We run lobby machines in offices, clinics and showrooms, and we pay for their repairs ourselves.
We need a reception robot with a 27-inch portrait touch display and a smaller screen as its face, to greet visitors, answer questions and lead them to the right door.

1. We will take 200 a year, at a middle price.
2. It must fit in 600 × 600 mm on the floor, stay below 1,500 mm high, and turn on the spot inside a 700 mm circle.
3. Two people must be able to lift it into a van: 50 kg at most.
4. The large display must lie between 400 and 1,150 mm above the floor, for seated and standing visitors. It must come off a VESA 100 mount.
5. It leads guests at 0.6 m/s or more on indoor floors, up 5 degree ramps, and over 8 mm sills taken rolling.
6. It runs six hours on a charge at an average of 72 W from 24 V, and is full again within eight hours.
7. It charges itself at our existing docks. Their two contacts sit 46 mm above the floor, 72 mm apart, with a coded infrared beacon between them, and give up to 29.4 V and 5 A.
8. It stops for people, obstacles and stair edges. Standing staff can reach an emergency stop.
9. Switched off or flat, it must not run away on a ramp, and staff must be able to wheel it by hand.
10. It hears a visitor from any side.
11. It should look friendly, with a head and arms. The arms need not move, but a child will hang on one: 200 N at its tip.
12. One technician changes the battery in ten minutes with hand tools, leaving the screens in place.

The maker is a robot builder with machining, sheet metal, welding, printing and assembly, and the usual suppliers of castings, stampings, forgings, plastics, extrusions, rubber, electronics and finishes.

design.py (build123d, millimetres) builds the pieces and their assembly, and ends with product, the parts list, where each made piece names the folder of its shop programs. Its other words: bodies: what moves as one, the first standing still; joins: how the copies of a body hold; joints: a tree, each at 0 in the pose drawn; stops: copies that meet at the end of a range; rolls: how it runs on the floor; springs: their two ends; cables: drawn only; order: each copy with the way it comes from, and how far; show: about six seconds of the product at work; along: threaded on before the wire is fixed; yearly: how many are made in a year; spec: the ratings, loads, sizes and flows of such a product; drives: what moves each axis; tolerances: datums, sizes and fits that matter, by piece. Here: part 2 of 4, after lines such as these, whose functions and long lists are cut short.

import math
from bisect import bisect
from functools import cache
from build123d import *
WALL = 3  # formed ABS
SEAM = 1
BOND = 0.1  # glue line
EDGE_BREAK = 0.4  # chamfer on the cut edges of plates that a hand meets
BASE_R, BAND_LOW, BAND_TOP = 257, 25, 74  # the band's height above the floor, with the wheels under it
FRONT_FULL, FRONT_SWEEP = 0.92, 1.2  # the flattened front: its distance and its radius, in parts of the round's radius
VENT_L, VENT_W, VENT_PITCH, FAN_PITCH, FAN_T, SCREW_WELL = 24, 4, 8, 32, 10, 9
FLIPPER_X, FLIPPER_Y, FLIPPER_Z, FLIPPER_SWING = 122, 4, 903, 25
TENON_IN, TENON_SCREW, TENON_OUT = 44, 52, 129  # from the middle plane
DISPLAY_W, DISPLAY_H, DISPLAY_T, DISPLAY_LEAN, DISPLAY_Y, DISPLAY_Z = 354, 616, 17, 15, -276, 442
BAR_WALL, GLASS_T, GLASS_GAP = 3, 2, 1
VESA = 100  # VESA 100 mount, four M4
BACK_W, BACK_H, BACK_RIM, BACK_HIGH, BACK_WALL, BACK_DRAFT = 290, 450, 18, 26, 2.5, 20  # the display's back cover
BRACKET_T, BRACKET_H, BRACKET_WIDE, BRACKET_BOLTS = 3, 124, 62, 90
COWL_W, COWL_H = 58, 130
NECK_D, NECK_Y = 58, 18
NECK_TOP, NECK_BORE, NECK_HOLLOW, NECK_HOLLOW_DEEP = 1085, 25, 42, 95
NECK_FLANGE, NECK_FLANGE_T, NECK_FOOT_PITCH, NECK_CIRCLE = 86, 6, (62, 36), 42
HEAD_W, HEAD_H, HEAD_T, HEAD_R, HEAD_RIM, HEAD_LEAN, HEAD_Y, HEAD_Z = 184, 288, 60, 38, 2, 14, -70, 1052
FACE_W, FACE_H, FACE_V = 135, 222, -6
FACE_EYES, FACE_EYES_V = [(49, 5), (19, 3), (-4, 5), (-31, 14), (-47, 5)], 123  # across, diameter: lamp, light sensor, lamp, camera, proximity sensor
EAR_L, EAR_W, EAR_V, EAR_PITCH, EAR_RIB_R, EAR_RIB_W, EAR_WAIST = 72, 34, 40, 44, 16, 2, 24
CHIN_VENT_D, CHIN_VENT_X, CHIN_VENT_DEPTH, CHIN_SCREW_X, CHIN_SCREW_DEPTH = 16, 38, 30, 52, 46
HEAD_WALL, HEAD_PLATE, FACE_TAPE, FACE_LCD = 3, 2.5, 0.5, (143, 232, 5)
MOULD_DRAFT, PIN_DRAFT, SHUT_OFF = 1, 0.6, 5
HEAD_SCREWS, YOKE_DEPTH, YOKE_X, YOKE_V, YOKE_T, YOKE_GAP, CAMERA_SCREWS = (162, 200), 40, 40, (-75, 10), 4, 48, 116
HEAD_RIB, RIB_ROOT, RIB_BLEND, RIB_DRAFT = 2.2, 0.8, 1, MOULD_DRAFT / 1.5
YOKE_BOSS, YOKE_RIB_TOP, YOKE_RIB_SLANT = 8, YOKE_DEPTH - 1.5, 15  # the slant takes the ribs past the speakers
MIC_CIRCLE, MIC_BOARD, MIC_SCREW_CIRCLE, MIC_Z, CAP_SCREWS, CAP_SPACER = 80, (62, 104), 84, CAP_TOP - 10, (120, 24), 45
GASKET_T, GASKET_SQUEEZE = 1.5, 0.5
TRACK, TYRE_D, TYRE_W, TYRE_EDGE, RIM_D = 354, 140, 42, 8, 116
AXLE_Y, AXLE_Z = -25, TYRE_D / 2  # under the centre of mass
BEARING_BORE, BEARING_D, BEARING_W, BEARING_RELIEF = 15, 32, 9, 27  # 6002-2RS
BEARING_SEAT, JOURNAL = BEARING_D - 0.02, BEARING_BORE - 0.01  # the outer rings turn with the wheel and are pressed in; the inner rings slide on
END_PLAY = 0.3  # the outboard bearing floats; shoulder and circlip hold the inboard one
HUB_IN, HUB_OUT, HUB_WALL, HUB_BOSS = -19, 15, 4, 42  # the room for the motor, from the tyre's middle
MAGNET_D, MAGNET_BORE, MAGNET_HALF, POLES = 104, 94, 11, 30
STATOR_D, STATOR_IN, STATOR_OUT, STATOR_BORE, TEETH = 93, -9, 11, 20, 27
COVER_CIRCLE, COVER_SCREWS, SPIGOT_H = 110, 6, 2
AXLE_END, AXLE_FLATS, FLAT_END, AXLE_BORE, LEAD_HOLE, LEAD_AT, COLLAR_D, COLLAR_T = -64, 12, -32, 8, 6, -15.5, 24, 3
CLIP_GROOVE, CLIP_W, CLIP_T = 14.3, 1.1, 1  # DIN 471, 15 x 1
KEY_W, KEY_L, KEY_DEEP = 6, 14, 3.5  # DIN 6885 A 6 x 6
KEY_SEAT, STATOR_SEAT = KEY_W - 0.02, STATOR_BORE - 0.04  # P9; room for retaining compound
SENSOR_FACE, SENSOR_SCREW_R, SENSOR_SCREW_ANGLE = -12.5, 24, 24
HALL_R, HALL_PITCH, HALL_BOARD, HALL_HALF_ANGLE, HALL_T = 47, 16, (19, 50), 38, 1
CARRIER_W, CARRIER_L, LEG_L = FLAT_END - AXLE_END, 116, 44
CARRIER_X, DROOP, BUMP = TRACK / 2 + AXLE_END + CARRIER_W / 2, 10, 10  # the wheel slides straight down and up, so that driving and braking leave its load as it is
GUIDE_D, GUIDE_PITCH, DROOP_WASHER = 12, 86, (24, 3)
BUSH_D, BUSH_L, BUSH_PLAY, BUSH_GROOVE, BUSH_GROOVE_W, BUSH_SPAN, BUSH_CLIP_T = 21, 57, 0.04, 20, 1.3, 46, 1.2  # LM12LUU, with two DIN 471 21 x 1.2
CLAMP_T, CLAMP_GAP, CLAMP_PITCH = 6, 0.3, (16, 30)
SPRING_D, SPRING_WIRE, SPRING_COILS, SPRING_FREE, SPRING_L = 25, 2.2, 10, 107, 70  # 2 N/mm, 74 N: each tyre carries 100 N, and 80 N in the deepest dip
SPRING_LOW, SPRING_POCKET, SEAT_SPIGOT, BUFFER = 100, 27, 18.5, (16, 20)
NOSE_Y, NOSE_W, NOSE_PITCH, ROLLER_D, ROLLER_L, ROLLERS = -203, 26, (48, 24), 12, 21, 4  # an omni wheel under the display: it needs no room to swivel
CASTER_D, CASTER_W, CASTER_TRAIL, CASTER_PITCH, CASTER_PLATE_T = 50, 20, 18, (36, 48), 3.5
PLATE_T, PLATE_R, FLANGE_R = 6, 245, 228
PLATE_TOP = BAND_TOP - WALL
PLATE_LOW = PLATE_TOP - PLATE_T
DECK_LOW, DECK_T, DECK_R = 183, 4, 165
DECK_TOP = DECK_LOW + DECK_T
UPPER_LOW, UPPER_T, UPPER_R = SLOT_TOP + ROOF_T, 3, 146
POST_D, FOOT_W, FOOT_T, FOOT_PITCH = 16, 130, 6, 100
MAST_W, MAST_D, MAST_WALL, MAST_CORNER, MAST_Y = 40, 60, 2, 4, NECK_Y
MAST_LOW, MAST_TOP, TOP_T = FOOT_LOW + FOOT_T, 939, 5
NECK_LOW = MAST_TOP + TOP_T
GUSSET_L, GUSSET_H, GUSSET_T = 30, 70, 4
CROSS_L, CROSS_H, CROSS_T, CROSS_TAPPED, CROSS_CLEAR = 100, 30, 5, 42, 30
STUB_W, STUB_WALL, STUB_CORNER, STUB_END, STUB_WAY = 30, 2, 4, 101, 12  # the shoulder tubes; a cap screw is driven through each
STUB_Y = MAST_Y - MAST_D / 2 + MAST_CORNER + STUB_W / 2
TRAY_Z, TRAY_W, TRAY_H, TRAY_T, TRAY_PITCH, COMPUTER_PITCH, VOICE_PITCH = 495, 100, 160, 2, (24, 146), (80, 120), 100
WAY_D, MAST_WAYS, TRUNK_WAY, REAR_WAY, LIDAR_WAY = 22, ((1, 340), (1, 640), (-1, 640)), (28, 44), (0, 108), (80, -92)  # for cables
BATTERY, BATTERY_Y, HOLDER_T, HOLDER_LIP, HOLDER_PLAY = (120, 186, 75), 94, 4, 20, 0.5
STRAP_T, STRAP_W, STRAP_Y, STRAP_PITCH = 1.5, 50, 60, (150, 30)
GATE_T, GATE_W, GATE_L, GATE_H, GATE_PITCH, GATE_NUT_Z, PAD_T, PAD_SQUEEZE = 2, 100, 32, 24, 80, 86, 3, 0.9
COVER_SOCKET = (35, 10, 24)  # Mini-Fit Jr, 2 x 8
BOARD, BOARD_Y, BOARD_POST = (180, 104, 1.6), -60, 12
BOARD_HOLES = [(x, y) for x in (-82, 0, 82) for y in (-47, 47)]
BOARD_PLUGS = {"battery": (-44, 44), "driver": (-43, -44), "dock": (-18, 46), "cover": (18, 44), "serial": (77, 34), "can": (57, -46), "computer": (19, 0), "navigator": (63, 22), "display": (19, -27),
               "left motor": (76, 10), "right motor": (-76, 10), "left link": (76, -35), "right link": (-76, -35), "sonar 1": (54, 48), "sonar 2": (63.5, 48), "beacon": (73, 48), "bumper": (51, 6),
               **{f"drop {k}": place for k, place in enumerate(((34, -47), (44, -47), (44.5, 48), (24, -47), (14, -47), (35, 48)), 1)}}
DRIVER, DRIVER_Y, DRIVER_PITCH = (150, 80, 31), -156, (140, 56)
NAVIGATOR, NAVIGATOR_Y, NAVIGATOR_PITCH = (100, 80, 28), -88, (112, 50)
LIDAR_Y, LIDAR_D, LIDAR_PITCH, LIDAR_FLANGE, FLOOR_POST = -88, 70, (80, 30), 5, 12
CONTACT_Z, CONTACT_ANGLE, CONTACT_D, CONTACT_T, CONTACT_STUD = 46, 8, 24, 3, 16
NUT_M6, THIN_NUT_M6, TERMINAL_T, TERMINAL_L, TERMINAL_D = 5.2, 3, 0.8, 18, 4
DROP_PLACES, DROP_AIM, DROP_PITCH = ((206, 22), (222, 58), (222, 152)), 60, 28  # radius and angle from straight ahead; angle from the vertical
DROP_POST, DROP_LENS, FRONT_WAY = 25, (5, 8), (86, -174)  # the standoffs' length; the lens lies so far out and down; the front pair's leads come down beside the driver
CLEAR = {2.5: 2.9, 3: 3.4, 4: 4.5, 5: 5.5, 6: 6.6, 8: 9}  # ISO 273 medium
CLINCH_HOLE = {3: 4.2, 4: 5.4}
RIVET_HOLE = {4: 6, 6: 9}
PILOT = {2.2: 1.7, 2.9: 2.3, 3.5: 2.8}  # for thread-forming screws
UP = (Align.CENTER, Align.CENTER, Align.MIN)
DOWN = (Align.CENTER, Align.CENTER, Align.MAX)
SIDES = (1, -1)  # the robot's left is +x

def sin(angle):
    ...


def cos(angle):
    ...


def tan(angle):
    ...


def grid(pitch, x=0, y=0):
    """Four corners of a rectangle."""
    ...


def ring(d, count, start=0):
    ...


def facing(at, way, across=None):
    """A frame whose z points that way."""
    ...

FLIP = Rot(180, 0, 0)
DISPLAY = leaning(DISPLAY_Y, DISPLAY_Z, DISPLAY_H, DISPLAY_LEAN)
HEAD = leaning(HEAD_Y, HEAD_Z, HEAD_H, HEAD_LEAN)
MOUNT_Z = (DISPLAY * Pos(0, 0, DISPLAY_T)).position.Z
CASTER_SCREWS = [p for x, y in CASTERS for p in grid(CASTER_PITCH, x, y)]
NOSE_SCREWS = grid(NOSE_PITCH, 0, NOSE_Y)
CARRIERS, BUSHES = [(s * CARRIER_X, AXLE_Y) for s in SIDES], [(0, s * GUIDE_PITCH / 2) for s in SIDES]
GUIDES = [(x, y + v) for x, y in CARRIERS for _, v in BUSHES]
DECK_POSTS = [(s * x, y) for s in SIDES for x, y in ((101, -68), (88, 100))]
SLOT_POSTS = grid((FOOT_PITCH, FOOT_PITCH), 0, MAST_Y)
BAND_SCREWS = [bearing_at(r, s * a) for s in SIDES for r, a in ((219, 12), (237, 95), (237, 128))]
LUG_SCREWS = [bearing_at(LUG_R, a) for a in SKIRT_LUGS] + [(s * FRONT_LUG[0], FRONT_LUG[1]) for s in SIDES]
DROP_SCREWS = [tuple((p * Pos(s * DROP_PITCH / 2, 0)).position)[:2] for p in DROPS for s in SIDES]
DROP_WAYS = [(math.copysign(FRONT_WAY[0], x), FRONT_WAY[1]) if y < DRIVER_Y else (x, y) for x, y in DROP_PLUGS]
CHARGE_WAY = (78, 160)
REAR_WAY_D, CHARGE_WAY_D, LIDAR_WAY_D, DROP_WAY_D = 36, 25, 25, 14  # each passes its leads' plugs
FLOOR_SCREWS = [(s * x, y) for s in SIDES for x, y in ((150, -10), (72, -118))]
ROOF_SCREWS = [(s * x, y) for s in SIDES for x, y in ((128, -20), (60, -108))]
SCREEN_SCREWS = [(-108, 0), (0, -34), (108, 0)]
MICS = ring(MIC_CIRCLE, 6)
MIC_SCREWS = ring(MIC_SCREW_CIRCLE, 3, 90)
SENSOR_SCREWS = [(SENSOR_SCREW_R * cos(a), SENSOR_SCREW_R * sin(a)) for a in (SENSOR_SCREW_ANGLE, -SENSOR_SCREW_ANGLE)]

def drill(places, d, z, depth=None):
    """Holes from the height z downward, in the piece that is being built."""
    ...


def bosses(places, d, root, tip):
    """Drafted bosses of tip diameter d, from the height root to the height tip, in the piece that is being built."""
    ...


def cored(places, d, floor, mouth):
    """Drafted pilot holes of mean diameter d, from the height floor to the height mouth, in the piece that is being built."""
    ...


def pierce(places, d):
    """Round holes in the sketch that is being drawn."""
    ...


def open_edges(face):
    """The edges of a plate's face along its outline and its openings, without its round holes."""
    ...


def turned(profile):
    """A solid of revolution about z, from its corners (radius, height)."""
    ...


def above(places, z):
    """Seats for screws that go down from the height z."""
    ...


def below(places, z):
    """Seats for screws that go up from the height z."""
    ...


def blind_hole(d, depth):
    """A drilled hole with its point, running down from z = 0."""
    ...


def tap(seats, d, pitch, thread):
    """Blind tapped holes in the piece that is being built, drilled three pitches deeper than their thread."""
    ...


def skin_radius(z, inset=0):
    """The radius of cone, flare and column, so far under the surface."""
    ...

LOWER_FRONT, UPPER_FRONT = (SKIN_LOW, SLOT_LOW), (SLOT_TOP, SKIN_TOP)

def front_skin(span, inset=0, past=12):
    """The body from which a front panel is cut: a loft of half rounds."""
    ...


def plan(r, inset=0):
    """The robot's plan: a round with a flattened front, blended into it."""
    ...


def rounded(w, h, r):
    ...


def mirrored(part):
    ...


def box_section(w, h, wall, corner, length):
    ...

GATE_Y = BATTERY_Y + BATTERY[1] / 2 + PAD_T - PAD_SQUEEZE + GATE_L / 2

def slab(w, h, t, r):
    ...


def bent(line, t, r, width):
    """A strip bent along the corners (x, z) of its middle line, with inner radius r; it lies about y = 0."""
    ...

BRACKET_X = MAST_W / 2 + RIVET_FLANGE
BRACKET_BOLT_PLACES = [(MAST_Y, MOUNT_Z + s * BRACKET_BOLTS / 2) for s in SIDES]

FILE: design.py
@cache
def make_right_display_bracket():
    t = BRACKET_T
    local = lambda y, z: tuple(((DISPLAY * Pos(0, 0, DISPLAY_T)).inverse() * Pos(0, y, z)).position)[1:]
    half, tail, knee = BRACKET_H / 2 * cos(DISPLAY_LEAN), MAST_Y + 20, 3 * t
    with BuildPart() as bracket:
        add(bent([(BRACKET_WIDE, t / 2), (BRACKET_X + t / 2, t / 2), (BRACKET_X + t / 2, BASE_R)], t, t, 2 * BASE_R))
        with BuildSketch(Plane.YZ) as side:
            Polygon((-BRACKET_H / 2, 0), (BRACKET_H / 2, 0), (BRACKET_H / 2, knee), local(tail, MOUNT_Z + half - knee * sin(DISPLAY_LEAN)), local(tail, MOUNT_Z - half - knee * sin(DISPLAY_LEAN)), (-BRACKET_H / 2, knee), align=None)
            fillet(side.vertices().sort_by(Axis.Y)[-2:], 8)
            pierce([local(y, z) for y, z in BRACKET_BOLT_PLACES], 7)
        extrude(amount=BRACKET_WIDE, mode=Mode.INTERSECT)
        with BuildSketch():  # VESA 100
            with Locations((VESA / 2, VESA / 2), (VESA / 2, -VESA / 2)):
                SlotOverall(7, 5)
        extrude(amount=t, mode=Mode.SUBTRACT)
    return bracket.part


@cache
def make_left_display_bracket():
    return mirrored(make_right_display_bracket())


@cache
def make_display_cowl():  # hides the brackets
    front = Plane(facing((0, 0, MOUNT_Z), (0, -1, 0), (1, 0, 0)))
    with BuildPart() as collar:
        extrude(front.offset(60) * rounded(COWL_W + 10, COWL_H + 10, 11), 60)
        add(front_skin(UPPER_FRONT, -WALL), mode=Mode.INTERSECT)
        add(front_skin(UPPER_FRONT, -BOND), mode=Mode.SUBTRACT)
    with BuildPart() as cowl:
        start = FRONT_FULL * skin_radius(MOUNT_Z) - 10
        extrude(front.offset(start) * rounded(COWL_W - 0.5, COWL_H - 0.5, 5.8), 120)
        add(collar.part)
        extrude(front * rounded(COWL_W - 5, COWL_H - 5, 2), BASE_R, mode=Mode.SUBTRACT)
        split(bisect_by=Plane(DISPLAY * Pos(0, 0, DISPLAY_T + BACK_HIGH + SEAM)), keep=Keep.TOP)
    return cowl.part


# ---------------------------------------------------------------- neck and head; in the head, z runs from its face to its back
NECK_L = NECK_TOP - NECK_LOW
NECK_IN_HEAD = HEAD.inverse() * Pos(0, NECK_Y, NECK_TOP)
FACE_SEAT = GLASS_T + FACE_TAPE
HEAD_FLOOR = FACE_SEAT + HEAD_PLATE
LCD_FLOOR = FACE_SEAT + FACE_LCD[2]
CAMERA_SEAT = 9
EAR_T = 1.5
YOKE_SCREWS = [(s * YOKE_X, v) for s in SIDES for v in YOKE_V]
EARS = [facing((s * (HEAD_W + HEAD_T * tan(MOULD_DRAFT)) / 2, EAR_V, HEAD_T / 2), (s * cos(MOULD_DRAFT), 0, -sin(MOULD_DRAFT)), (0, 1, 0)) for s in SIDES]
CHIN = facing((0, -HEAD_H / 2, 0), (0, -cos(MOULD_DRAFT), -sin(MOULD_DRAFT)), (1, 0, 0))
BACK_SEAT, HUMP_V, HUMP_ROOT, HUMP_FOOT = HEAD_T - HEAD_PLATE, -62, 1.5, 96


NECK_OUTSIDE = [(NECK_FLANGE / 2 - 0.5, 0), (NECK_FLANGE / 2, 0.5), (NECK_FLANGE / 2, NECK_FLANGE_T - 0.5), (NECK_FLANGE / 2 - 0.5, NECK_FLANGE_T), (NECK_D / 2, NECK_FLANGE_T), (NECK_D / 2, NECK_L - 1), (NECK_D / 2 - 1, NECK_L)]
NECK_INSIDE = [(NECK_BORE / 2, NECK_L), (NECK_BORE / 2, NECK_HOLLOW_DEEP), (NECK_HOLLOW / 2, NECK_HOLLOW_DEEP), (NECK_HOLLOW / 2, 1), (NECK_HOLLOW / 2 + 1, 0)]
NECK_THREAD = 12


@cache
def make_neck_post():
    with BuildPart() as neck:
        add(turned(NECK_OUTSIDE + NECK_INSIDE))
        drill(grid(NECK_FOOT_PITCH), CLEAR[5], NECK_FLANGE_T)
        tap(above(ring(NECK_CIRCLE, 4, 45), NECK_L), 5, 0.8, NECK_THREAD)
    return neck.part


@cache
def make_head_carrier():
    t = YOKE_T
    upright = Plane(NECK_IN_HEAD.inverse() * Pos(0, 0, YOKE_DEPTH))
    top = upright.from_local_coords((0, YOKE_V[1] + 10, t / 2))
    corner = top.Y - (top.Z - t / 2) * tan(HEAD_LEAN)
    root = upright.to_local_coords(Vector(0, corner, t / 2)).Y
    with BuildPart() as carrier:
        add(bent([(NECK_D / 2, t / 2), (corner, t / 2), (top.Y, top.Z)], t, t, 2 * YOKE_X + 16), rotation=(0, 0, 90))
        with BuildSketch():  # the foot narrows to the neck
            with Locations((0, corner + 11)):
                Rectangle(HEAD_W, HEAD_W, align=(Align.CENTER, Align.MIN))
            Circle(NECK_D / 2 - 1, mode=Mode.SUBTRACT)
            Rectangle(NECK_D - 2, NECK_D, align=(Align.CENTER, Align.MAX), mode=Mode.SUBTRACT)
            Circle(NECK_BORE / 2)
            with Locations(*ring(NECK_CIRCLE, 4, 45)):
                Circle(CLEAR[5] / 2)
        extrude(amount=t, mode=Mode.SUBTRACT)
        with BuildSketch(upright):  # two prongs
            with Locations((0, root + 18)):
                RectangleRounded(YOKE_GAP, HEAD_H, 8, align=(Align.CENTER, Align.MIN))
            with Locations(*YOKE_SCREWS):
                Circle(CLEAR[4] / 2)
        extrude(amount=t, mode=Mode.SUBTRACT)
    return carrier.part


def drafted(w, h, r, low, high, draft=MOULD_DRAFT):
    """A rounded block that is w x h at the height low and widens toward the height high."""
    more = abs(high - low) * tan(draft)
    with BuildPart() as block:
        loft([rounded(w, h, r).face().moved(Pos(0, 0, low)), rounded(w + 2 * more, h + 2 * more, r + more).face().moved(Pos(0, 0, high))], ruled=True)
    return block.part


def head_block(inset, low, high):
    less = inset / cos(MOULD_DRAFT) - low * tan(MOULD_DRAFT)
    return drafted(HEAD_W - 2 * less, HEAD_H - 2 * less, HEAD_R - less, low, high)


def screen_bed(wall, mouth):
    """The pocket for the face's screen, or the bed so far round it."""
    return drafted(FACE_LCD[0] + 1 + 2 * wall, FACE_LCD[1] + 1 + 2 * wall, 1 + wall, LCD_FLOOR + wall, mouth).moved(Pos(0, FACE_V))


def yoke_bosses():
    """The carrier's bosses, each with a rib to the side wall: a push on the head passes through these, not through the screen."""
    with BuildPart() as boss:
        bosses([(0, 0)], YOKE_BOSS, HEAD_FLOOR - 1, YOKE_DEPTH)
        with BuildSketch(Plane.XY.offset(HEAD_FLOOR - 1)):
            Rectangle(HEAD_RIB, HEAD_W / 2, align=(Align.CENTER, Align.MAX))
        extrude(amount=YOKE_RIB_TOP - HEAD_FLOOR + 1, taper=RIB_DRAFT)
        fillet(boss.edges(Select.NEW), RIB_BLEND)
    with BuildPart() as ribbed:
        with Locations(*[Pos(x, v) * Rot(0, 0, math.copysign(90 - YOKE_RIB_SLANT, x)) for x, v in YOKE_SCREWS]):
            add(boss.part)
        add(head_block(HEAD_WALL - 1, 0, HEAD_T), mode=Mode.INTERSECT)
    return ribbed.part


@cache
def make_head_frame():
    with BuildPart() as frame:
        add(head_block(0, 0, HEAD_T))
        fillet(frame.edges().group_by(Axis.Z)[-1], 2)
        chamfer(frame.edges().group_by(Axis.Z)[0], 0.6)
        extrude(face_outline(HEAD_RIM), FACE_SEAT, mode=Mode.SUBTRACT)
        add(head_block(HEAD_WALL, HEAD_FLOOR, HEAD_T + 1), mode=Mode.SUBTRACT)  # the room inside
        fillet(frame.edges().filter_by_position(Axis.Z, HEAD_FLOOR - 0.01, HEAD_FLOOR + 0.01), 1)
        add(screen_bed(HEAD_PLATE, HEAD_FLOOR - 1))
        add(yoke_bosses())
        fillet(frame.edges(Select.NEW), RIB_ROOT)
        camera = [(s * CAMERA_SCREWS / 2, FACE_EYES_V) for s in SIDES]
        for places, d, top, screw, deep in ((grid(HEAD_SCREWS), 6.5, BACK_SEAT, 2.9, 9), (YOKE_SCREWS, YOKE_BOSS, YOKE_DEPTH, 3.5, 11.6), (camera, 5, CAMERA_SEAT, 2.2, 5.5)):  # bosses
            if places != YOKE_SCREWS:
                bosses(places, d, HEAD_FLOOR - 1, top)
            cored(places, PILOT[screw], top - deep, top)
            if top > CAMERA_SEAT:  # cored from the front
                with Locations(*places):
                    Cone(d / 2 - 1.5 + top * tan(MOULD_DRAFT), d / 2 - 1.5 + deep * tan(MOULD_DRAFT), top - deep - 2, align=UP, mode=Mode.SUBTRACT)
        with BuildSketch(Plane.XY.offset(HEAD_FLOOR - 1)):  # ribs from the corner bosses to the wall
            with Locations(*[(x + math.copysign(6.7, x), v) for x, v in grid(HEAD_SCREWS)]):
                Rectangle(7.4, HEAD_RIB)
        extrude(amount=HEAD_T / 2, taper=RIB_DRAFT)
        add(screen_bed(0, 0), mode=Mode.SUBTRACT)
        with BuildSketch():  # windows for the screen's plug and its heat
            with Locations((0, -32)):
                RectangleRounded(56, 130, 8)
            with Locations((0, 72)):
                RectangleRounded(110, 50, 8)
        extrude(amount=LCD_FLOOR + HEAD_PLATE, mode=Mode.SUBTRACT)
        for x, d in FACE_EYES:
            drill([(x, FACE_EYES_V)], d + 0.6, HEAD_FLOOR)
        with BuildSketch(*EARS):
            Ellipse(EAR_L / 2 + 0.3, EAR_W / 2 + 0.3)
        extrude(amount=-EAR_T, mode=Mode.SUBTRACT)
        with BuildSketch(*EARS):
            SlotOverall(EAR_PITCH + 16, 18)
        extrude(amount=-HEAD_WALL, mode=Mode.SUBTRACT)
        with BuildSketch(CHIN):
            for s in SIDES:
                with Locations((s * CHIN_VENT_X, CHIN_VENT_DEPTH)):
                    Circle(CHIN_VENT_D / 2 + 0.3)
                with Locations((s * CHIN_SCREW_X, CHIN_SCREW_DEPTH)):
                    Circle(CLEAR[3] / 2)
        extrude(amount=-HEAD_WALL - 0.5, mode=Mode.SUBTRACT)
        with Locations(NECK_IN_HEAD):
            Cylinder(NECK_D / 2 + SEAM / 2, NECK_L, align=DOWN, mode=Mode.SUBTRACT)
    return frame.part


BACK_EDGE = HEAD_WALL + 0.3 - BACK_SEAT * tan(MOULD_DRAFT)
HUMP_MOUTH = Plane(facing((0, BACK_EDGE - HEAD_H / 2, BACK_SEAT), (0, cos(SHUT_OFF), -sin(SHUT_OFF)), (1, 0, 0)))


def hump(wall):
    """The room over the neck in the head's back, or the swelling so far round it. Its root is rounded into a flat foot, so that the wall stays even."""
    r, level = NECK_D / 2 + SEAM + wall, BACK_SEAT + wall
    flank = (r * cos(SHUT_OFF), r * sin(SHUT_OFF))
    foot = (flank[0] + NECK_D * tan(SHUT_OFF), flank[1] - NECK_D)
    roof = Plane(facing((0, HUMP_V, BACK_SEAT), (0, cos(SHUT_OFF), sin(SHUT_OFF)), (1, 0, 0))).offset(wall)
    with BuildPart() as body:
        with BuildSketch(Plane(NECK_IN_HEAD)):
            with BuildLine():
                Polyline(flank, foot, (-foot[0], foot[1]), (-flank[0], flank[1]))
                ThreePointArc(flank, (0, r), (-flank[0], flank[1]))
            make_face()
        extrude(amount=NECK_L / 2, both=True)
        split(bisect_by=roof, keep=Keep.BOTTOM)
        fillet(body.faces().sort_by(Axis.Y)[-1].edges().sort_by(Axis.Z)[1:], 8 + wall)
        split(bisect_by=Plane.XY.offset(level))
        with Locations((0, HUMP_V + HUMP_FOOT / 4, level)):
            Box(HUMP_FOOT, HEAD_H / 2, HEAD_PLATE, align=(Align.CENTER, Align.MAX, Align.MAX))
        split(bisect_by=HUMP_MOUTH.offset(-HEAD_PLATE))
        fillet(body.edges().filter_by_position(Axis.Z, level - 0.01, level + 0.01).filter_by(lambda e: abs(e.center().X) < r + 5 and -HEAD_H / 2 + 5 < e.center().Y < HUMP_V + 5), HUMP_ROOT + HEAD_PLATE - wall)
    return body.part


@cache
def make_head_back():
    with BuildPart() as back:
        add(hump(HEAD_PLATE))
        extrude(Plane.XY.offset(BACK_SEAT) * face_outline(BACK_EDGE), HEAD_PLATE)
        add(hump(0), mode=Mode.SUBTRACT)
        split(bisect_by=HUMP_MOUTH)
        drill(grid(HEAD_SCREWS), CLEAR[3], HEAD_T + 1)
        with BuildSketch():  # vents
            with Locations((0, 105)):
                with GridLocations(VENT_PITCH, 0, 11, 1):
                    SlotOverall(VENT_L, 2.5, rotation=90)
        extrude(amount=HEAD_T, mode=Mode.SUBTRACT)
    return back.part


@cache
def make_ear_grille():
    with BuildPart() as grille:
        with BuildSketch():
            Ellipse(EAR_L / 2, EAR_W / 2)
        extrude(amount=EAR_T)
        with BuildSketch(Plane.XY.offset(EAR_T)):  # two curved ribs part the end fields from the waisted middle
            with GridLocations(EAR_WAIST + 2 * EAR_RIB_R, 0, 2, 1):
                Circle(EAR_RIB_R)
                Circle(EAR_RIB_R - EAR_RIB_W, mode=Mode.SUBTRACT)
            Ellipse(EAR_L / 2, EAR_W / 2, mode=Mode.INTERSECT)
            with GridLocations(EAR_PITCH, 0, 2, 1):
                Circle(3)
        extrude(amount=1)
        with BuildSketch():
            with GridLocations(EAR_PITCH, 0, 2, 1):
                with PolarLocations(5, 8):
                    Circle(1.1)
            with GridLocations(4, 4, 6, 4):
                Circle(1.1)
        extrude(amount=EAR_T, mode=Mode.SUBTRACT)
    return grille.part


@cache
def make_chin_vent():
    """Two round grilles on one strip that lies inside the head's underside."""
    vents = [(s * CHIN_VENT_X, CHIN_VENT_DEPTH) for s in SIDES]
    screws = [(s * CHIN_SCREW_X, CHIN_SCREW_DEPTH) for s in SIDES]
    with BuildPart() as vent:
        with BuildSketch():
            with Locations((0, CHIN_VENT_DEPTH + 1)):
                RectangleRounded(2 * CHIN_SCREW_X + 7, 22, 3)
            with Locations(*[(x, y - 4) for x, y in screws]):
                SlotOverall(15, 7, rotation=90)
        extrude(amount=-2)
        with Locations(*screws):
            Cylinder(3.5, 9, align=DOWN)
        with Locations(*vents):
            Cylinder(CHIN_VENT_D / 2, HEAD_WALL, align=UP)
            with PolarLocations(4.8, 8):
                Cylinder(1.1, 20, mode=Mode.SUBTRACT)
        drill(vents, 3, HEAD_WALL)
        drill(screws, PILOT[2.9], 0, 8)
    return vent.part


def face_outline(less):
    return rounded(HEAD_W - 2 * less, HEAD_H - 2 * less, HEAD_R - less)


@cache
def make_face_tape():
    """The black border that bonds the face glass to the frame and to the screen."""
    with BuildPart() as tape:
        with BuildSketch():
            add(face_outline(HEAD_RIM + GLASS_GAP))
            with Locations((0, FACE_V)):
                RectangleRounded(FACE_W, FACE_H, 1, mode=Mode.SUBTRACT)
            for x, d in FACE_EYES:
                pierce([(x, FACE_EYES_V)], d + 0.6)
        extrude(amount=FACE_TAPE)
    return tape.part


@cache
def make_face_glass():
    with BuildPart() as glass:
        extrude(face_outline(HEAD_RIM + GLASS_GAP), GLASS_T)
        for x, d in FACE_EYES:
            drill([(x, FACE_EYES_V)], d + 1, GLASS_T)
    return glass.part


@cache
def make_microphone_board():
    with BuildPart() as board:
        with BuildSketch():
            Circle(MIC_BOARD[1] / 2)
            Circle(MIC_BOARD[0] / 2, mode=Mode.SUBTRACT)
            pierce(MIC_SCREWS, 2.7)
        extrude(amount=BOARD[2])
    return board.part


@cache
def make_microphone_gasket():
    with BuildPart() as gasket:
        with BuildSketch():
            Circle(MIC_BOARD[1] / 2)
            Circle(MIC_BOARD[0] / 2, mode=Mode.SUBTRACT)
            pierce(MIC_SCREWS, 7)
            pierce(MICS, 3)
        extrude(amount=GASKET_T)
    return gasket.part


# ---------------------------------------------------------------- wheel; z runs outward from the tyre's middle, x points up
COVER_FACE = HUB_IN - HUB_WALL
COVER_END = HUB_IN - BEARING_W - 2
HUB_END = HUB_OUT + BEARING_W + 3.5
AXLE_TIP = HUB_OUT + BEARING_W
COLLAR_AT = STATOR_IN - COLLAR_T
LEAD_IN = 0.5  # chamfer on seats and shaft ends
FIT = 0.06  # play of the cover's spigot
AXLE_SHOULDER = HUB_OUT - END_PLAY
AXLE_PROFILE = [(JOURNAL / 2 - LEAD_IN, AXLE_END), (JOURNAL / 2, AXLE_END + LEAD_IN), (JOURNAL / 2, HUB_IN), (STATOR_BORE / 2, HUB_IN), (STATOR_BORE / 2, COLLAR_AT), (COLLAR_D / 2, COLLAR_AT),
                (COLLAR_D / 2, STATOR_IN), (STATOR_SEAT / 2, STATOR_IN), (STATOR_SEAT / 2, AXLE_SHOULDER - LEAD_IN), (STATOR_SEAT / 2 - LEAD_IN, AXLE_SHOULDER), (JOURNAL / 2, AXLE_SHOULDER),
                (JOURNAL / 2, AXLE_TIP - LEAD_IN), (JOURNAL / 2 - LEAD_IN, AXLE_TIP)]
CLIP_AT = HUB_IN - BEARING_W - CLIP_W
AXLE_BORE_END = LEAD_AT + LEAD_HOLE / 2
HUB_INSIDE = [(MAGNET_D / 2 + LEAD_IN, HUB_IN), (MAGNET_D / 2, HUB_IN + LEAD_IN), (MAGNET_D / 2, MAGNET_HALF), (MAGNET_D / 2 - 2, MAGNET_HALF), (MAGNET_D / 2 - 2, HUB_OUT), (BEARING_SEAT / 2 + LEAD_IN, HUB_OUT),
              (BEARING_SEAT / 2, HUB_OUT + LEAD_IN), (BEARING_SEAT / 2, AXLE_TIP), (BEARING_RELIEF / 2, AXLE_TIP), (BEARING_RELIEF / 2, AXLE_TIP + 1)]
HUB_OUTSIDE = [(HUB_BOSS / 2 - 1, HUB_END), (HUB_BOSS / 2, HUB_END - 1), (HUB_BOSS / 2 + 2, TYRE_W / 2 - 1), (RIM_D / 2 - 1, TYRE_W / 2 - 1), (RIM_D / 2, TYRE_W / 2 - 2), (RIM_D / 2, HUB_IN)]
COVER_INSIDE = [(MAGNET_D / 2 - 3, HUB_IN + SPIGOT_H), (MAGNET_D / 2 - 3, HUB_IN), (BEARING_SEAT / 2 + LEAD_IN, HUB_IN), (BEARING_SEAT / 2, HUB_IN - LEAD_IN), (BEARING_SEAT / 2, HUB_IN - BEARING_W), (BEARING_RELIEF / 2, HUB_IN - BEARING_W), (BEARING_RELIEF / 2, COVER_END)]
COVER_SPIGOT = [((MAGNET_D - FIT) / 2 - LEAD_IN, HUB_IN + SPIGOT_H), ((MAGNET_D - FIT) / 2, HUB_IN + SPIGOT_H - LEAD_IN), ((MAGNET_D - FIT) / 2, HUB_IN), (RIM_D / 2, HUB_IN)]
COVER_OUTSIDE = [(HUB_BOSS / 2 - 1, COVER_END), (HUB_BOSS / 2, COVER_END + 1), (HUB_BOSS / 2 + 2, COVER_FACE), (RIM_D / 2 - LEAD_IN, COVER_FACE), (RIM_D / 2, COVER_FACE + LEAD_IN), (RIM_D / 2, HUB_IN)]
KEY_AT = STATOR_IN + 3 + KEY_L / 2
ENCODER_TRACK = (36, 42)

@cache
def make_wheel_axle():
    with BuildPart() as axle:
        add(turned([(0, AXLE_END), *AXLE_PROFILE, (0, AXLE_TIP)]))
        add(tube(COLLAR_D, CLIP_GROOVE, CLIP_W).moved(Pos(0, 0, CLIP_AT)), mode=Mode.SUBTRACT)
        add(blind_hole(AXLE_BORE, AXLE_BORE_END - AXLE_END).moved(Pos(0, 0, AXLE_END) * FLIP), mode=Mode.SUBTRACT)
        with Locations(*[(s * (AXLE_FLATS / 2 + 5), 0, FLAT_END) for s in SIDES]):  # the flats take the motor's reaction
            Box(10, COLLAR_D, FLAT_END - AXLE_END, align=DOWN, mode=Mode.SUBTRACT)
        with BuildSketch(Plane.YZ.offset(STATOR_BORE / 2 - KEY_DEEP)):
            with Locations((0, KEY_AT)):
                SlotOverall(KEY_L, KEY_SEAT, rotation=90)
        extrude(amount=KEY_W, mode=Mode.SUBTRACT)
        with BuildSketch(Plane.YZ):  # the leads come in here
            with Locations((0, LEAD_AT)):
                Circle(LEAD_HOLE / 2)
        extrude(amount=COLLAR_D, mode=Mode.SUBTRACT)
    return axle.part


@cache
def make_hub_shell():
    with BuildPart() as shell:
        add(turned([*HUB_INSIDE, (0, AXLE_TIP + 1), (0, HUB_END), *HUB_OUTSIDE]))
        tap([Pos(x, y, HUB_IN) * FLIP for x, y in ring(COVER_CIRCLE, COVER_SCREWS)], 3, 0.5, 8)
    return shell.part


@cache
def make_hub_cover():
    with BuildPart() as cover:
        add(turned([*COVER_INSIDE, *COVER_OUTSIDE, *COVER_SPIGOT[-2::-1]]))
        drill(ring(COVER_CIRCLE, COVER_SCREWS), CLEAR[3], HUB_IN)
    return cover.part


@cache
def make_tyre():
    with BuildPart() as tyre:
        with BuildSketch(Plane.XZ) as section:
            with Locations((RIM_D / 2, 0)):
                Rectangle((TYRE_D - RIM_D) / 2, TYRE_W, align=(Align.MIN, Align.CENTER))
            fillet(section.vertices().group_by(Axis.X)[-1], TYRE_EDGE)
            chamfer(section.vertices().group_by(Axis.X)[0], 2)
        revolve(axis=Axis.Z)
    return tyre.part


@cache
def make_stator_core():
    """Bought with its winding: 27 teeth on a keyed hub, with four bosses for the sensors."""
    seats = SENSOR_SCREWS + [(-x, y) for x, y in SENSOR_SCREWS]
    with BuildPart() as core:
        with BuildSketch(Plane.XY.offset(STATOR_IN)):
            Circle(STATOR_D / 2)
            Circle(STATOR_D / 2 - 2, mode=Mode.SUBTRACT)
            with PolarLocations(STATOR_D / 2, TEETH, 180 / TEETH):
                Rectangle(6, 2, mode=Mode.SUBTRACT)
            with PolarLocations(38.5, TEETH):
                Rectangle(13, 4)
            Circle(33)
            Circle(STATOR_BORE / 2, mode=Mode.SUBTRACT)
            Rectangle(STATOR_BORE / 2 + 2.8, KEY_W, align=(Align.MIN, Align.CENTER), mode=Mode.SUBTRACT)
        extrude(amount=STATOR_OUT - STATOR_IN)
        with BuildSketch(Plane.XY.offset(STATOR_IN + 5)):
            Circle(28)
            Circle(16, mode=Mode.SUBTRACT)
        extrude(amount=STATOR_OUT - STATOR_IN, mode=Mode.SUBTRACT)
        with Locations(*[(x, y, SENSOR_FACE) for x, y in seats]):
            Cylinder(3.5, STATOR_IN - SENSOR_FACE, align=UP)
        drill(seats, 3, SENSOR_FACE + 7)
    return core.part


@cache
def make_stator_winding():
    stack = STATOR_OUT - STATOR_IN
    with BuildPart() as winding:
        with BuildSketch(*[Plane(Rot(0, 0, 360 * k / TEETH) * facing((34, 0, (STATOR_IN + STATOR_OUT) / 2), (1, 0, 0), (0, 1, 0))) for k in range(TEETH)]):
            RectangleRounded(7.4, stack + 5, 2.5)
            Rectangle(4, stack, mode=Mode.SUBTRACT)
        extrude(amount=10)
        with BuildSketch(Plane.XY.offset(STATOR_IN - 2)):  # the wires from coil to coil
            Circle(35.5)
            Circle(33.5, mode=Mode.SUBTRACT)
        extrude(amount=1.5)
    return winding.part


@cache
def make_magnet_ring():
    with BuildPart() as rotor:
        with BuildSketch():
            Circle((MAGNET_D - BOND) / 2)
            Circle(MAGNET_BORE / 2, mode=Mode.SUBTRACT)
            with PolarLocations(MAGNET_BORE / 2, POLES):
                Rectangle(5, 1.2, mode=Mode.SUBTRACT)
        extrude(amount=MAGNET_HALF, both=True)
    return rotor.part


def sector(inner, outer, half_angle):
    with BuildSketch() as outline:
        Circle(outer)
        Circle(inner, mode=Mode.SUBTRACT)
        Polygon((0, 0), (2 * outer, -2 * outer * tan(half_angle)), (2 * outer, 2 * outer * tan(half_angle)), align=None, mode=Mode.INTERSECT)
    return outline.sketch


@cache
def make_hall_board():
    """Its parts face the hub cover."""
    with BuildPart() as board:
        with BuildSketch():
            add(sector(*HALL_BOARD, HALL_HALF_ANGLE))
            pierce(SENSOR_SCREWS, 3.2)
        extrude(amount=HALL_T)
    return board.part


@cache
def make_encoder_head():
    with BuildPart() as head:
        with BuildSketch():
            add(sector(HALL_BOARD[0], ENCODER_TRACK[1] + 1, 36))
            pierce(SENSOR_SCREWS, 3.2)
        extrude(amount=HALL_T)
        with Locations((sum(ENCODER_TRACK) / 2 - 2, 0)):
            Box(10, 14, 4.5, align=UP)
    return head.part


@cache
def tube(outside, bore, length):
    with BuildPart() as piece:
        Cylinder(outside / 2, length, align=UP)
        Cylinder(bore / 2, length, align=UP, mode=Mode.SUBTRACT)
    return piece.part


@cache
def circlip(groove, t):  # DIN 471
    r = round(0.63 * groove, 1)
    with BuildPart() as clip:
        with BuildSketch():
            with Locations((-0.4, 0)):
                Circle(r)
            with Locations((r, 2.4), (r, -2.4)):
                Circle(1.9)
                Circle(0.85, mode=Mode.SUBTRACT)
            Circle(groove / 2, mode=Mode.SUBTRACT)
            Rectangle(groove, 1.4, align=(Align.MIN, Align.CENTER), mode=Mode.SUBTRACT)
        extrude(amount=t)
    return clip.part


@cache
def make_stator_key():
    with BuildPart() as key:
        with BuildSketch():
            SlotOverall(KEY_L, KEY_W)
        extrude(amount=KEY_W)
    return key.part


# ---------------------------------------------------------------- suspension and casters
BUSH_LOW, BEAM_H = PLATE_TOP + DROOP_WASHER[1] + DROOP, BUSH_SPAN - 2 * BUSH_GROOVE_W
BEAM_LOW = BUSH_LOW + (BUSH_L - BEAM_H) / 2 - AXLE_Z  # this and the next four from the axle
BEAM_TOP, POCKET_LOW, LEG_LOW, AXLE_SEAT = BEAM_LOW + BEAM_H, SPRING_LOW - AXLE_Z, CLAMP_GAP - AXLE_FLATS / 2, AXLE_FLATS / 2
CLAMP_LOW = AXLE_Z - AXLE_FLATS / 2 - CLAMP_T
GROOVE_W, LEG_ROOT, CLAMP_THREAD, POST_THREAD = 15.2, 7, 12, 14
GUIDE_L, SEAT_LOW = DECK_LOW - PLATE_TOP, SPRING_LOW + BUMP + BUFFER[1]
SEAT_L, SEAT_STEP = DECK_LOW - SEAT_LOW, SPRING_LOW + SPRING_L - SEAT_LOW
SEAT_PROFILE = [(SEAT_SPIGOT / 2 - 1, 0), (SEAT_SPIGOT / 2, 1), (SEAT_SPIGOT / 2, SEAT_STEP), (SPRING_D / 2, SEAT_STEP), (SPRING_D / 2, SEAT_L - LEAD_IN), (SPRING_D / 2 - LEAD_IN, SEAT_L)]


def carrier_outline():
    """The carrier seen along the axle, as (y, z): a beam for the two bushes, and the leg that takes the axle."""
    with BuildSketch() as outline:
        with Locations((0, BEAM_TOP)):
            Rectangle(CARRIER_L, BEAM_H, align=(Align.CENTER, Align.MAX))
            Rectangle(LEG_L, BEAM_TOP - LEG_LOW, align=(Align.CENTER, Align.MAX))
        fillet(outline.vertices().filter_by(lambda v: abs(v.X) < LEG_L and v.Y > 0), LEG_ROOT)
    return outline.sketch


@cache
def make_wheel_carrier():
    """About the axle's middle; the spring stands right over it."""
    with BuildPart() as carrier:
        extrude(Plane.YZ * carrier_outline(), CARRIER_W / 2, both=True)
        drill(BUSHES, BUSH_D, BEAM_TOP)
        drill([(0, 0)], SPRING_POCKET, BEAM_TOP, BEAM_TOP - POCKET_LOW)
        chamfer(carrier.faces().sort_by(Axis.Z)[-1].edges().filter_by(GeomType.CIRCLE), LEAD_IN)
        with Locations((0, 0, AXLE_SEAT)):  # the axle's upper flat lies on this groove's floor
            Box(CARRIER_W, GROOVE_W, AXLE_FLATS, align=DOWN, mode=Mode.SUBTRACT)
        tap(below(grid(CLAMP_PITCH), LEG_LOW), 5, 0.8, CLAMP_THREAD)
    return carrier.part


@cache
def make_guide_bush():
    """A long ball bush; its balls are left out."""
    with BuildPart() as bush:
        add(tube(BUSH_D - BUSH_PLAY / 2, GUIDE_D + BUSH_PLAY, BUSH_L))
        with Locations(*[(0, 0, (BUSH_L - BUSH_GROOVE_W + s * (BUSH_SPAN - BUSH_GROOVE_W)) / 2) for s in SIDES]):
            add(tube(BUSH_D + 1, BUSH_GROOVE, BUSH_GROOVE_W), mode=Mode.SUBTRACT)
    return bush.part


@cache
def make_guide_shaft():
    """Stands between base plate and lidar deck. Its screws have play, and are tightened with the carrier on it."""
    with BuildPart() as shaft:
        add(rod(GUIDE_D, GUIDE_L))
        tap([FLIP, Pos(0, 0, GUIDE_L)], 6, 1, POST_THREAD)
    return shaft.part


@cache
def make_spring_seat():
    """Hangs under the lidar deck; its spigot guides the spring and carries the buffer."""
    with BuildPart() as seat:
        add(turned([(0, 0), *SEAT_PROFILE, (0, SEAT_L)]))
        tap([FLIP], 5, 0.8, POST_THREAD)
        tap([Pos(0, 0, SEAT_L)], 6, 1, POST_THREAD)
    return seat.part


def plate(outline, t, *holes):
    """A flat piece with round holes: (places, diameter)."""
    with BuildPart() as piece:
        with BuildSketch():
            add(outline)
            for places, d in holes:
                pierce(places, d)
        extrude(amount=t)
    return piece.part


@cache
def make_axle_clamp():
    return plate(rounded(CARRIER_W - 1, LEG_L + 2, 4), CLAMP_T, (grid(CLAMP_PITCH), CLEAR[5]))


def rod(d, length, end=LEAD_IN):
    return turned([(0, 0), (d / 2 - end, 0), (d / 2, end), (d / 2, length - end), (d / 2 - end, length), (0, length)])


@cache
def make_deck_post():
    length = DECK_LOW - PLATE_TOP
    with BuildPart() as post:
        add(rod(POST_D, length))
        tap([FLIP, Pos(0, 0, length)], 6, 1, POST_THREAD)
    return post.part


@cache
def make_slot_post():
    with BuildPart() as post:
        add(rod(POST_D, UPPER_LOW - DECK_TOP))
        Hole(4)  # M8
    return post.part


@cache
def make_suspension_spring():
    return tube(SPRING_D, SPRING_D - 2 * SPRING_WIRE, SPRING_L)


@cache
def make_buffer():
    r, length = BUFFER[0] / 2, BUFFER[1]
    return turned([(0, 10), (2.5, 10), (2.5, 0), (r, 0), (r, 3 - length), (r - 4, -length), (0, -length)])


CASTER_RACE, CASTER_CROWN = PLATE_LOW - 7, PLATE_LOW - 13


@cache
def make_caster_plate():
    with BuildPart() as top:
        add(plate(rounded(CASTER_PITCH[0] + 12, CASTER_PITCH[1] + 12, 6), CASTER_PLATE_T, (grid(CASTER_PITCH), CLEAR[5])).moved(Pos(0, 0, PLATE_LOW - CASTER_PLATE_T)))
        add(turned([(0, PLATE_LOW), (20, PLATE_LOW), (20, CASTER_RACE), (5, CASTER_RACE), (5, CASTER_CROWN - 0.05), (9, CASTER_CROWN - 0.05), (9, CASTER_CROWN - 2), (0, CASTER_CROWN - 2)]))
    return top.part


@cache
def make_caster_fork():
    with BuildPart() as fork:
        with BuildSketch(Plane.YZ):
            Polygon((-13, CASTER_CROWN + 2), (CASTER_TRAIL - 6, CASTER_D / 2 - 4), (CASTER_TRAIL + 7, CASTER_D / 2 + 1), (13, CASTER_CROWN + 2), align=None)
            with Locations((CASTER_TRAIL, CASTER_D / 2)):
                Circle(7.5)
        extrude(amount=CASTER_W / 2 + 3, both=True)
        Box(CASTER_W + 1, 2 * CASTER_D, PLATE_LOW, align=UP, mode=Mode.SUBTRACT)
        add(tube(40, 10.1, CASTER_RACE - CASTER_CROWN - 0.05).moved(Pos(0, 0, CASTER_CROWN)))
        with Locations(facing((0, CASTER_TRAIL, CASTER_D / 2), (1, 0, 0))):
            Cylinder(4, CASTER_W + 6)
    return fork.part


@cache
def make_caster_wheel():
    with BuildPart() as wheel:
        Cylinder(CASTER_D / 2, CASTER_W)
        fillet(wheel.edges().filter_by(GeomType.CIRCLE), 5)
        Hole(4.05)
    return wheel.part


@cache
def make_nose_fork():
    with BuildPart() as fork:
        with BuildSketch(Plane.YZ):
            Polygon((-14, PLATE_LOW), (-7.5, CASTER_D / 2), (7.5, CASTER_D / 2), (14, PLATE_LOW), align=None)
            with Locations((0, CASTER_D / 2)):
                Circle(7.5)
        extrude(amount=NOSE_W / 2 + 3, both=True)
        Box(NOSE_W + 1, CASTER_D, PLATE_LOW, align=UP, mode=Mode.SUBTRACT)
        add(plate(rounded(NOSE_PITCH[0] + 12, NOSE_PITCH[1] + 12, 6), CASTER_PLATE_T, (grid(NOSE_PITCH), CLEAR[5])).moved(Pos(0, 0, PLATE_LOW - CASTER_PLATE_T)))
        with Locations(facing((0, 0, CASTER_D / 2), (1, 0, 0))):
            Cylinder(4, NOSE_W + 6)
    return fork.part


@cache
def make_nose_wheel():
    """Two staggered rows of rollers, which let it slide sideways; drawn as one piece with the hub."""
    pins, half = (CASTER_D - ROLLER_D) / 2, ROLLER_L / 2
    end = math.sqrt((CASTER_D / 2) ** 2 - half ** 2) - pins
    with BuildPart() as roller:
        with BuildSketch():
            with BuildLine():
                Polyline((end, half), (0, half), (0, -half), (end, -half))
                ThreePointArc((end, -half), (ROLLER_D / 2, 0), (end, half))
            make_face()
        revolve(axis=Axis.Y)
    with BuildPart() as wheel:
        Cylinder(pins + 1, NOSE_W)
        for s, start in zip(SIDES, (0, 180 / ROLLERS)):
            with Locations((0, 0, s * NOSE_W / 4)):
                with PolarLocations(pins, ROLLERS, start):
                    add(roller.part)
        Hole(4.05)
    return wheel.part


# ---------------------------------------------------------------- decks and mast
STRAP_SCREWS, DRIVER_SCREWS = grid(STRAP_PITCH, 0, STRAP_Y), grid(DRIVER_PITCH, 0, DRIVER_Y)
GATE_HOLES = [(s * GATE_PITCH / 2, 0) for s in SIDES]
GATE_SCREWS = [(x, GATE_Y) for x, _ in GATE_HOLES]
BASE_TAPPED = {5: CASTER_SCREWS + NOSE_SCREWS + STRAP_SCREWS + GATE_SCREWS, 4: BAND_SCREWS + DRIVER_SCREWS, 3: DROP_SCREWS}
BASE_POSTS = [(x, y + BOARD_Y) for x, y in BOARD_HOLES]
DECK_TAPPED = {4: SCREEN_SCREWS + grid(NAVIGATOR_PITCH, 0, NAVIGATOR_Y), 3: grid(LIDAR_PITCH, 0, LIDAR_Y)}
UPPER_TAPPED = {3: ROOF_SCREWS}
TOP_TAPPED = {5: grid(NECK_FOOT_PITCH)}
CROSS_TAPPED_HOLES = {4: [(x, 0) for x in (-CROSS_TAPPED, 0, CROSS_TAPPED)]}


def threads(tapped):
    return [(places, d) for d, places in tapped.items()]


@cache
def make_base_plate():
    with BuildSketch() as outline:
        add(plan(PLATE_R))
        for s in SIDES:
            for x, w, length in ((TRACK / 2 - 1, TYRE_W + 14, TYRE_D + 12), (TRACK / 2 - 18, 104, LEG_L + 8), (CARRIER_X, 74, 20)):  # for the tyre, the hub and the carrier's leg, and the leads
                with Locations((s * x, AXLE_Y)):
                    RectangleRounded(w, length, 8, mode=Mode.SUBTRACT)
    with BuildPart() as base:
        add(plate(outline.sketch, PLATE_T, *threads(BASE_TAPPED), (DECK_POSTS + GUIDES, CLEAR[6]), (LUG_SCREWS, 5), (BASE_POSTS, CLINCH_HOLE[3]), (DROP_WAYS, DROP_WAY_D), ([CHARGE_WAY], CHARGE_WAY_D)))
        chamfer(open_edges(base.faces().sort_by(Axis.Z)[0]), EDGE_BREAK)  # the underside, where the robot is lifted
    return base.part


def deck_outline(r):
    with BuildSketch() as outline:
        add(plan(r))
        with Locations((0, MAST_Y)):
            RectangleRounded(*TRUNK_WAY, 8, mode=Mode.SUBTRACT)
    return outline.sketch


@cache
def make_lidar_deck():
    return plate(deck_outline(DECK_R), DECK_T, *threads(DECK_TAPPED), (DECK_POSTS + GUIDES + CARRIERS, CLEAR[6]), (SLOT_POSTS, CLEAR[8]), (FLOOR_SCREWS, CLINCH_HOLE[3]), ([LIDAR_WAY], LIDAR_WAY_D), ([REAR_WAY], REAR_WAY_D))


@cache
def make_column_deck():
    with BuildSketch() as outline:
        add(deck_outline(UPPER_R))
        with Locations(REAR_WAY):
            Rectangle(COVER_SOCKET[0] + 0.4, COVER_SOCKET[1] + 0.4, mode=Mode.SUBTRACT)
    return plate(outline.sketch, UPPER_T, *threads(UPPER_TAPPED), (SLOT_POSTS, CLEAR[8]), ([(0, LIDAR_Y)], LIDAR_D + 4))


@cache
def make_mast_foot():
    with BuildSketch() as outline:
        RectangleRounded(FOOT_W, FOOT_W, 14)
        RectangleRounded(*TRUNK_WAY, 8, mode=Mode.SUBTRACT)
    return plate(outline.sketch, FOOT_T, (grid((FOOT_PITCH, FOOT_PITCH)), CLEAR[8]))


@cache
def make_mast_gusset():
    with BuildSketch() as outline:
        Polygon((7, 0), (GUSSET_L, 0), (GUSSET_L, 6), (6, GUSSET_H), (0, GUSSET_H), (0, 7), align=None)
    return plate(outline.sketch, GUSSET_T)


@cache
def make_mast_top():
    return plate(rounded(CAP_SCREWS[0] + 16, NECK_FLANGE + 2, 24), TOP_T, *threads(TOP_TAPPED), ([(0, 0)], 32), (grid(CAP_SCREWS), CLEAR[4]))


@cache
def make_cross_bar():
    return plate(rounded(CROSS_L, CROSS_H, 5), CROSS_T, *threads(CROSS_TAPPED_HOLES), ([(s * CROSS_CLEAR, 0) for s in SIDES], 5))


def on_mast(side, y, z, out=0):
    """A seat on a side of the mast; z points away from it."""
    return facing((side * (MAST_W / 2 + out), y, z), (side, 0, 0), (0, side, 0))


TRAY_SEATS = [(1, y, z) for y, z in grid(TRAY_PITCH, MAST_Y, TRAY_Z)]
VOICE_SEATS = [(-1, MAST_Y, TRAY_Z + s * VOICE_PITCH / 2) for s in SIDES]
BRACKET_SEATS = [(s, y, z) for s in SIDES for y, z in BRACKET_BOLT_PLACES]
MAST_HOLES = [(seat, RIVET_HOLE[4]) for seat in TRAY_SEATS + VOICE_SEATS] + [(seat, RIVET_HOLE[6]) for seat in BRACKET_SEATS] + [((s, MAST_Y, z), WAY_D) for s, z in MAST_WAYS]
MAST = Pos(0, MAST_Y, MAST_LOW)


@cache
def make_mast_tube():
    with BuildPart() as mast:
        add(box_section(MAST_W, MAST_D, MAST_WALL, MAST_CORNER, MAST_TOP - MAST_LOW))
        for seat, d in MAST_HOLES:
            with Locations(MAST.inverse() * on_mast(*seat)):
                Cylinder(d / 2, 3 * MAST_WALL, mode=Mode.SUBTRACT)
    return mast.part


STUBS = [facing((s * MAST_W / 2, STUB_Y, FLIPPER_Z), (s, 0, 0), (0, 1, 0)) for s in SIDES]
STUB_L = STUB_END - MAST_W / 2
STUB_HOLES = [(facing((STUB_W / 2, 0, TENON_SCREW - MAST_W / 2), (1, 0, 0)), CLEAR[4]), *((facing((0, s * STUB_W / 2, (CAP_SCREWS[0] - MAST_W) / 2), (0, s, 0)), STUB_WAY) for s in SIDES)]


@cache
def make_shoulder_tube():
    """Welded to a side of the mast; it takes a flipper's tenon."""
    with BuildPart() as stub:
        add(box_section(STUB_W, STUB_W, STUB_WALL, STUB_CORNER, STUB_L))
        for seat, d in STUB_HOLES:
            with Locations(seat):
                Cylinder(d / 2, 3 * STUB_WALL, mode=Mode.SUBTRACT)
    return stub.part


@cache
def make_computer_tray():
    return plate(rounded(TRAY_W, TRAY_H, 8), TRAY_T, (grid(TRAY_PITCH), CLEAR[4]), (grid(COMPUTER_PITCH), CLINCH_HOLE[4]))


@cache
def make_battery_tray():
    """Lifts the battery over the band; its lip is the battery's front stop."""
    t, half = HOLDER_T, BATTERY[1] / 2 + HOLDER_T / 2
    with BuildPart() as tray:
        add(bent([(-half, HOLDER_LIP), (-half, t / 2), (half - t, t / 2)], t, t, BATTERY[0] - 10), rotation=(0, 0, 90))
        with BuildSketch():  # ears under the strap's feet
            with Locations((0, STRAP_Y - BATTERY_Y)):
                RectangleRounded(STRAP_PITCH[0] + 20, STRAP_W, 4)
            pierce(grid(STRAP_PITCH, 0, STRAP_Y - BATTERY_Y), CLEAR[5])
        extrude(amount=t)
    return tray.part


@cache
def make_battery_strap():
    """Stays in place: the battery slides through it."""
    t, half, foot = STRAP_T, BATTERY[0] / 2 + HOLDER_PLAY + STRAP_T / 2, STRAP_PITCH[0] / 2 + 8
    top = BATTERY[2] + HOLDER_PLAY + t / 2
    with BuildPart() as strap:
        add(bent([(-foot, t / 2), (-half, t / 2), (-half, top), (half, top), (half, t / 2), (foot, t / 2)], t, t, STRAP_W))
        with BuildSketch():
            with Locations(*grid(STRAP_PITCH)):
                SlotOverall(7, CLEAR[5])
        extrude(amount=t, mode=Mode.SUBTRACT)
    return strap.part


@cache
def make_battery_gate():
    """A channel: its front leg holds the battery in, its rear leg takes the rear cover's foot."""
    t, half = GATE_T, (GATE_L - GATE_T) / 2
    with BuildPart() as gate:
        add(bent([(-half, GATE_H), (-half, t / 2), (half, t / 2), (half, GATE_H)], t, t, GATE_W), rotation=(0, 0, 90))
        drill(GATE_HOLES, CLEAR[5], t)
        with Locations(facing((0, half, GATE_NUT_Z - PLATE_TOP), (0, 1, 0))):
            Cylinder(CLINCH_HOLE[4] / 2, t, mode=Mode.SUBTRACT)
    return gate.part


@cache
def make_battery_pad():
    return slab(GATE_W - 10, 14, PAD_T, 3)


@cache
def make_chassis_board():
    return plate(rounded(BOARD[0], BOARD[1], 3), BOARD[2], (BOARD_HOLES, 3.2))


CONTACT_PROFILE = [(3 - 0.8, -CONTACT_STUD), (3, 0.8 - CONTACT_STUD), (3, 0), (CONTACT_D / 2, 0), (CONTACT_D / 2, CONTACT_T - 1), (CONTACT_D / 2 - 1, CONTACT_T)]


@cache
def make_charging_contact():
    return turned([(0, -CONTACT_STUD), *CONTACT_PROFILE, (0, CONTACT_T)])


# ---------------------------------------------------------------- bought units
def boxed(size, flange, t, places, d, fins=0, sockets=()):
    """A cased unit on its mounting flange, with cooling fins on top and keyed sockets."""
    w, h, high = size
    with BuildPart() as unit:
        add(plate(rounded(*flange, 3), t, (places, d)))
        extrude(rounded(w, h, 3), high)
        if fins:
            with Locations((0, 0, high)):
                with GridLocations((w - 14) / fins, 0, fins, 1):
                    Box((w - 14) / fins / 2, h - 10, 6, align=DOWN, mode=Mode.SUBTRACT)
        for socket in sockets:
            with Locations(socket):
                Box(SOCKET[0] + 2, SOCKET[1] + 2, 2 * SOCKET[2])
                Box(*SOCKET, align=UP, mode=Mode.SUBTRACT)
                with Locations((SOCKET[0] / 2, SOCKET[1] / 2)):
                    Box(2, 2, SOCKET[2], align=UP)
    return unit.part


def sockets_at(y, z, way, **places):
    """A row of sockets along x; z points out of each."""
    return {name: facing((x, y, z), way, (1, 0, 0)) for name, x in places.items()}


COMPUTER, VOICE, SPEAKER, CAMERA_BODY = (96, 106, 30), (50, 84, 18), (70, 30, 16), 9
FLANGE_T, SOCKET = 3, (10, 7, 4)
TERMINAL_MOUTH = facing((TERMINAL_L, 0, TERMINAL_T + 1), (1, 0, 0))
DRIVER_SOCKETS = sockets_at(30, DRIVER[2], (0, 0, 1), right=-52, right_feedback=-34, supply=-14, can=14, left_feedback=34, left=52)
BATTERY_SOCKET = Pos(BOARD_PLUGS["battery"][0], 76, BATTERY[2])
NAVIGATOR_SOCKETS = {**sockets_at(-NAVIGATOR[1] / 2, 16, (0, -1, 0), camera=-14, ethernet=0), **sockets_at(-20, NAVIGATOR[2], (0, 0, 1), supply=10, serial=38),
                     "lidar": facing((NAVIGATOR[0] / 2, NAVIGATOR_Y - LIDAR_WAY[1], 16), (1, 0, 0), (0, 1, 0))}
COMPUTER_SOCKETS = {**sockets_at(COMPUTER[1] / 2, 17, (0, 1, 0), voice=-28, display=-14, face=0, camera=14, antennas=28), **sockets_at(-COMPUTER[1] / 2, 17, (0, -1, 0), ethernet=-8, supply=7)}
VOICE_SOCKETS = sockets_at(VOICE[1] / 2, 11, (0, 1, 0), microphones=-15, speakers=0, computer=15)


@cache
def make_servo_driver():
    return boxed((DRIVER[0] - 24, *DRIVER[1:]), DRIVER[:2], FLANGE_T, grid(DRIVER_PITCH), CLEAR[4], 12, DRIVER_SOCKETS.values())


@cache
def make_navigation_computer():
    return boxed(NAVIGATOR, (NAVIGATOR_PITCH[0] + 12, NAVIGATOR[1]), DECK_T, grid(NAVIGATOR_PITCH), CLEAR[4], 10, NAVIGATOR_SOCKETS.values())


@cache
def make_android_computer():
    return boxed(COMPUTER, (COMPUTER[0], COMPUTER_PITCH[1] + 12), FLANGE_T, grid(COMPUTER_PITCH), CLEAR[4], 10, COMPUTER_SOCKETS.values())


@cache
def make_voice_module():
    return boxed(VOICE, (VOICE[0], VOICE_PITCH + 12), TRAY_T, [(0, s * VOICE_PITCH / 2) for s in SIDES], CLEAR[4], 5, VOICE_SOCKETS.values())


@cache
def make_drop_sensor():
    """Its lamp and its lens are in the slanted face."""
    window = Plane(facing((0, *DROP_LENS), (0, sin(DROP_AIM), cos(DROP_AIM)), (1, 0, 0)))
    with BuildPart() as sensor:
        add(boxed((18, 16, 12), (DROP_PITCH + 8, 16), FLANGE_T, [(s * DROP_PITCH / 2, 0) for s in SIDES], CLEAR[3]))
        split(bisect_by=window, keep=Keep.BOTTOM)
        with BuildSketch(window):
            with GridLocations(8, 0, 2, 1):
                Circle(2.5)
        extrude(amount=-1, mode=Mode.SUBTRACT)
    return sensor.part


@cache
def make_battery():
    """Socket, blade fuse and pull handle are at its rear end."""
    with BuildPart() as pack:
        Box(*BATTERY, align=UP)
        fillet(pack.edges(), 5)
        with Locations(BATTERY_SOCKET):  # XT60
            Box(18, 10, 8)
            Box(16, 8, 4, align=UP, mode=Mode.SUBTRACT)
        with Locations((0, BATTERY[1] / 2, 60)):
            Box(22, 10, 8)
        with BuildSketch(Plane.XY.offset(32)):
            with Locations((0, BATTERY[1] / 2)):
                RectangleRounded(66, 52, 10)
                RectangleRounded(56, 42, 5, mode=Mode.SUBTRACT)
        extrude(amount=10)
    return pack.part


@cache
def make_cover_socket():
    """Its flange lies on the column deck, and two barbs snap under it."""
    w, deep, high = COVER_SOCKET
    with BuildPart() as socket:
        with Locations((0, 0, 10)):
            Box(w, deep, high, align=DOWN)
        Box(w + 6, deep + 2, 1.5, align=UP)
        with BuildSketch(Plane.XZ):
            Polygon((-w / 2 - 0.8, -UPPER_T), (-w / 2, -UPPER_T - 5), (w / 2, -UPPER_T - 5), (w / 2 + 0.8, -UPPER_T), align=None)
        extrude(amount=2, both=True)
        Box(w - 2, deep - 2, 10, align=UP, mode=Mode.SUBTRACT)
        with Locations((w / 2 - 1, deep / 2 - 1)):  # key
            Box(2, 2, 10, align=UP)
    return socket.part
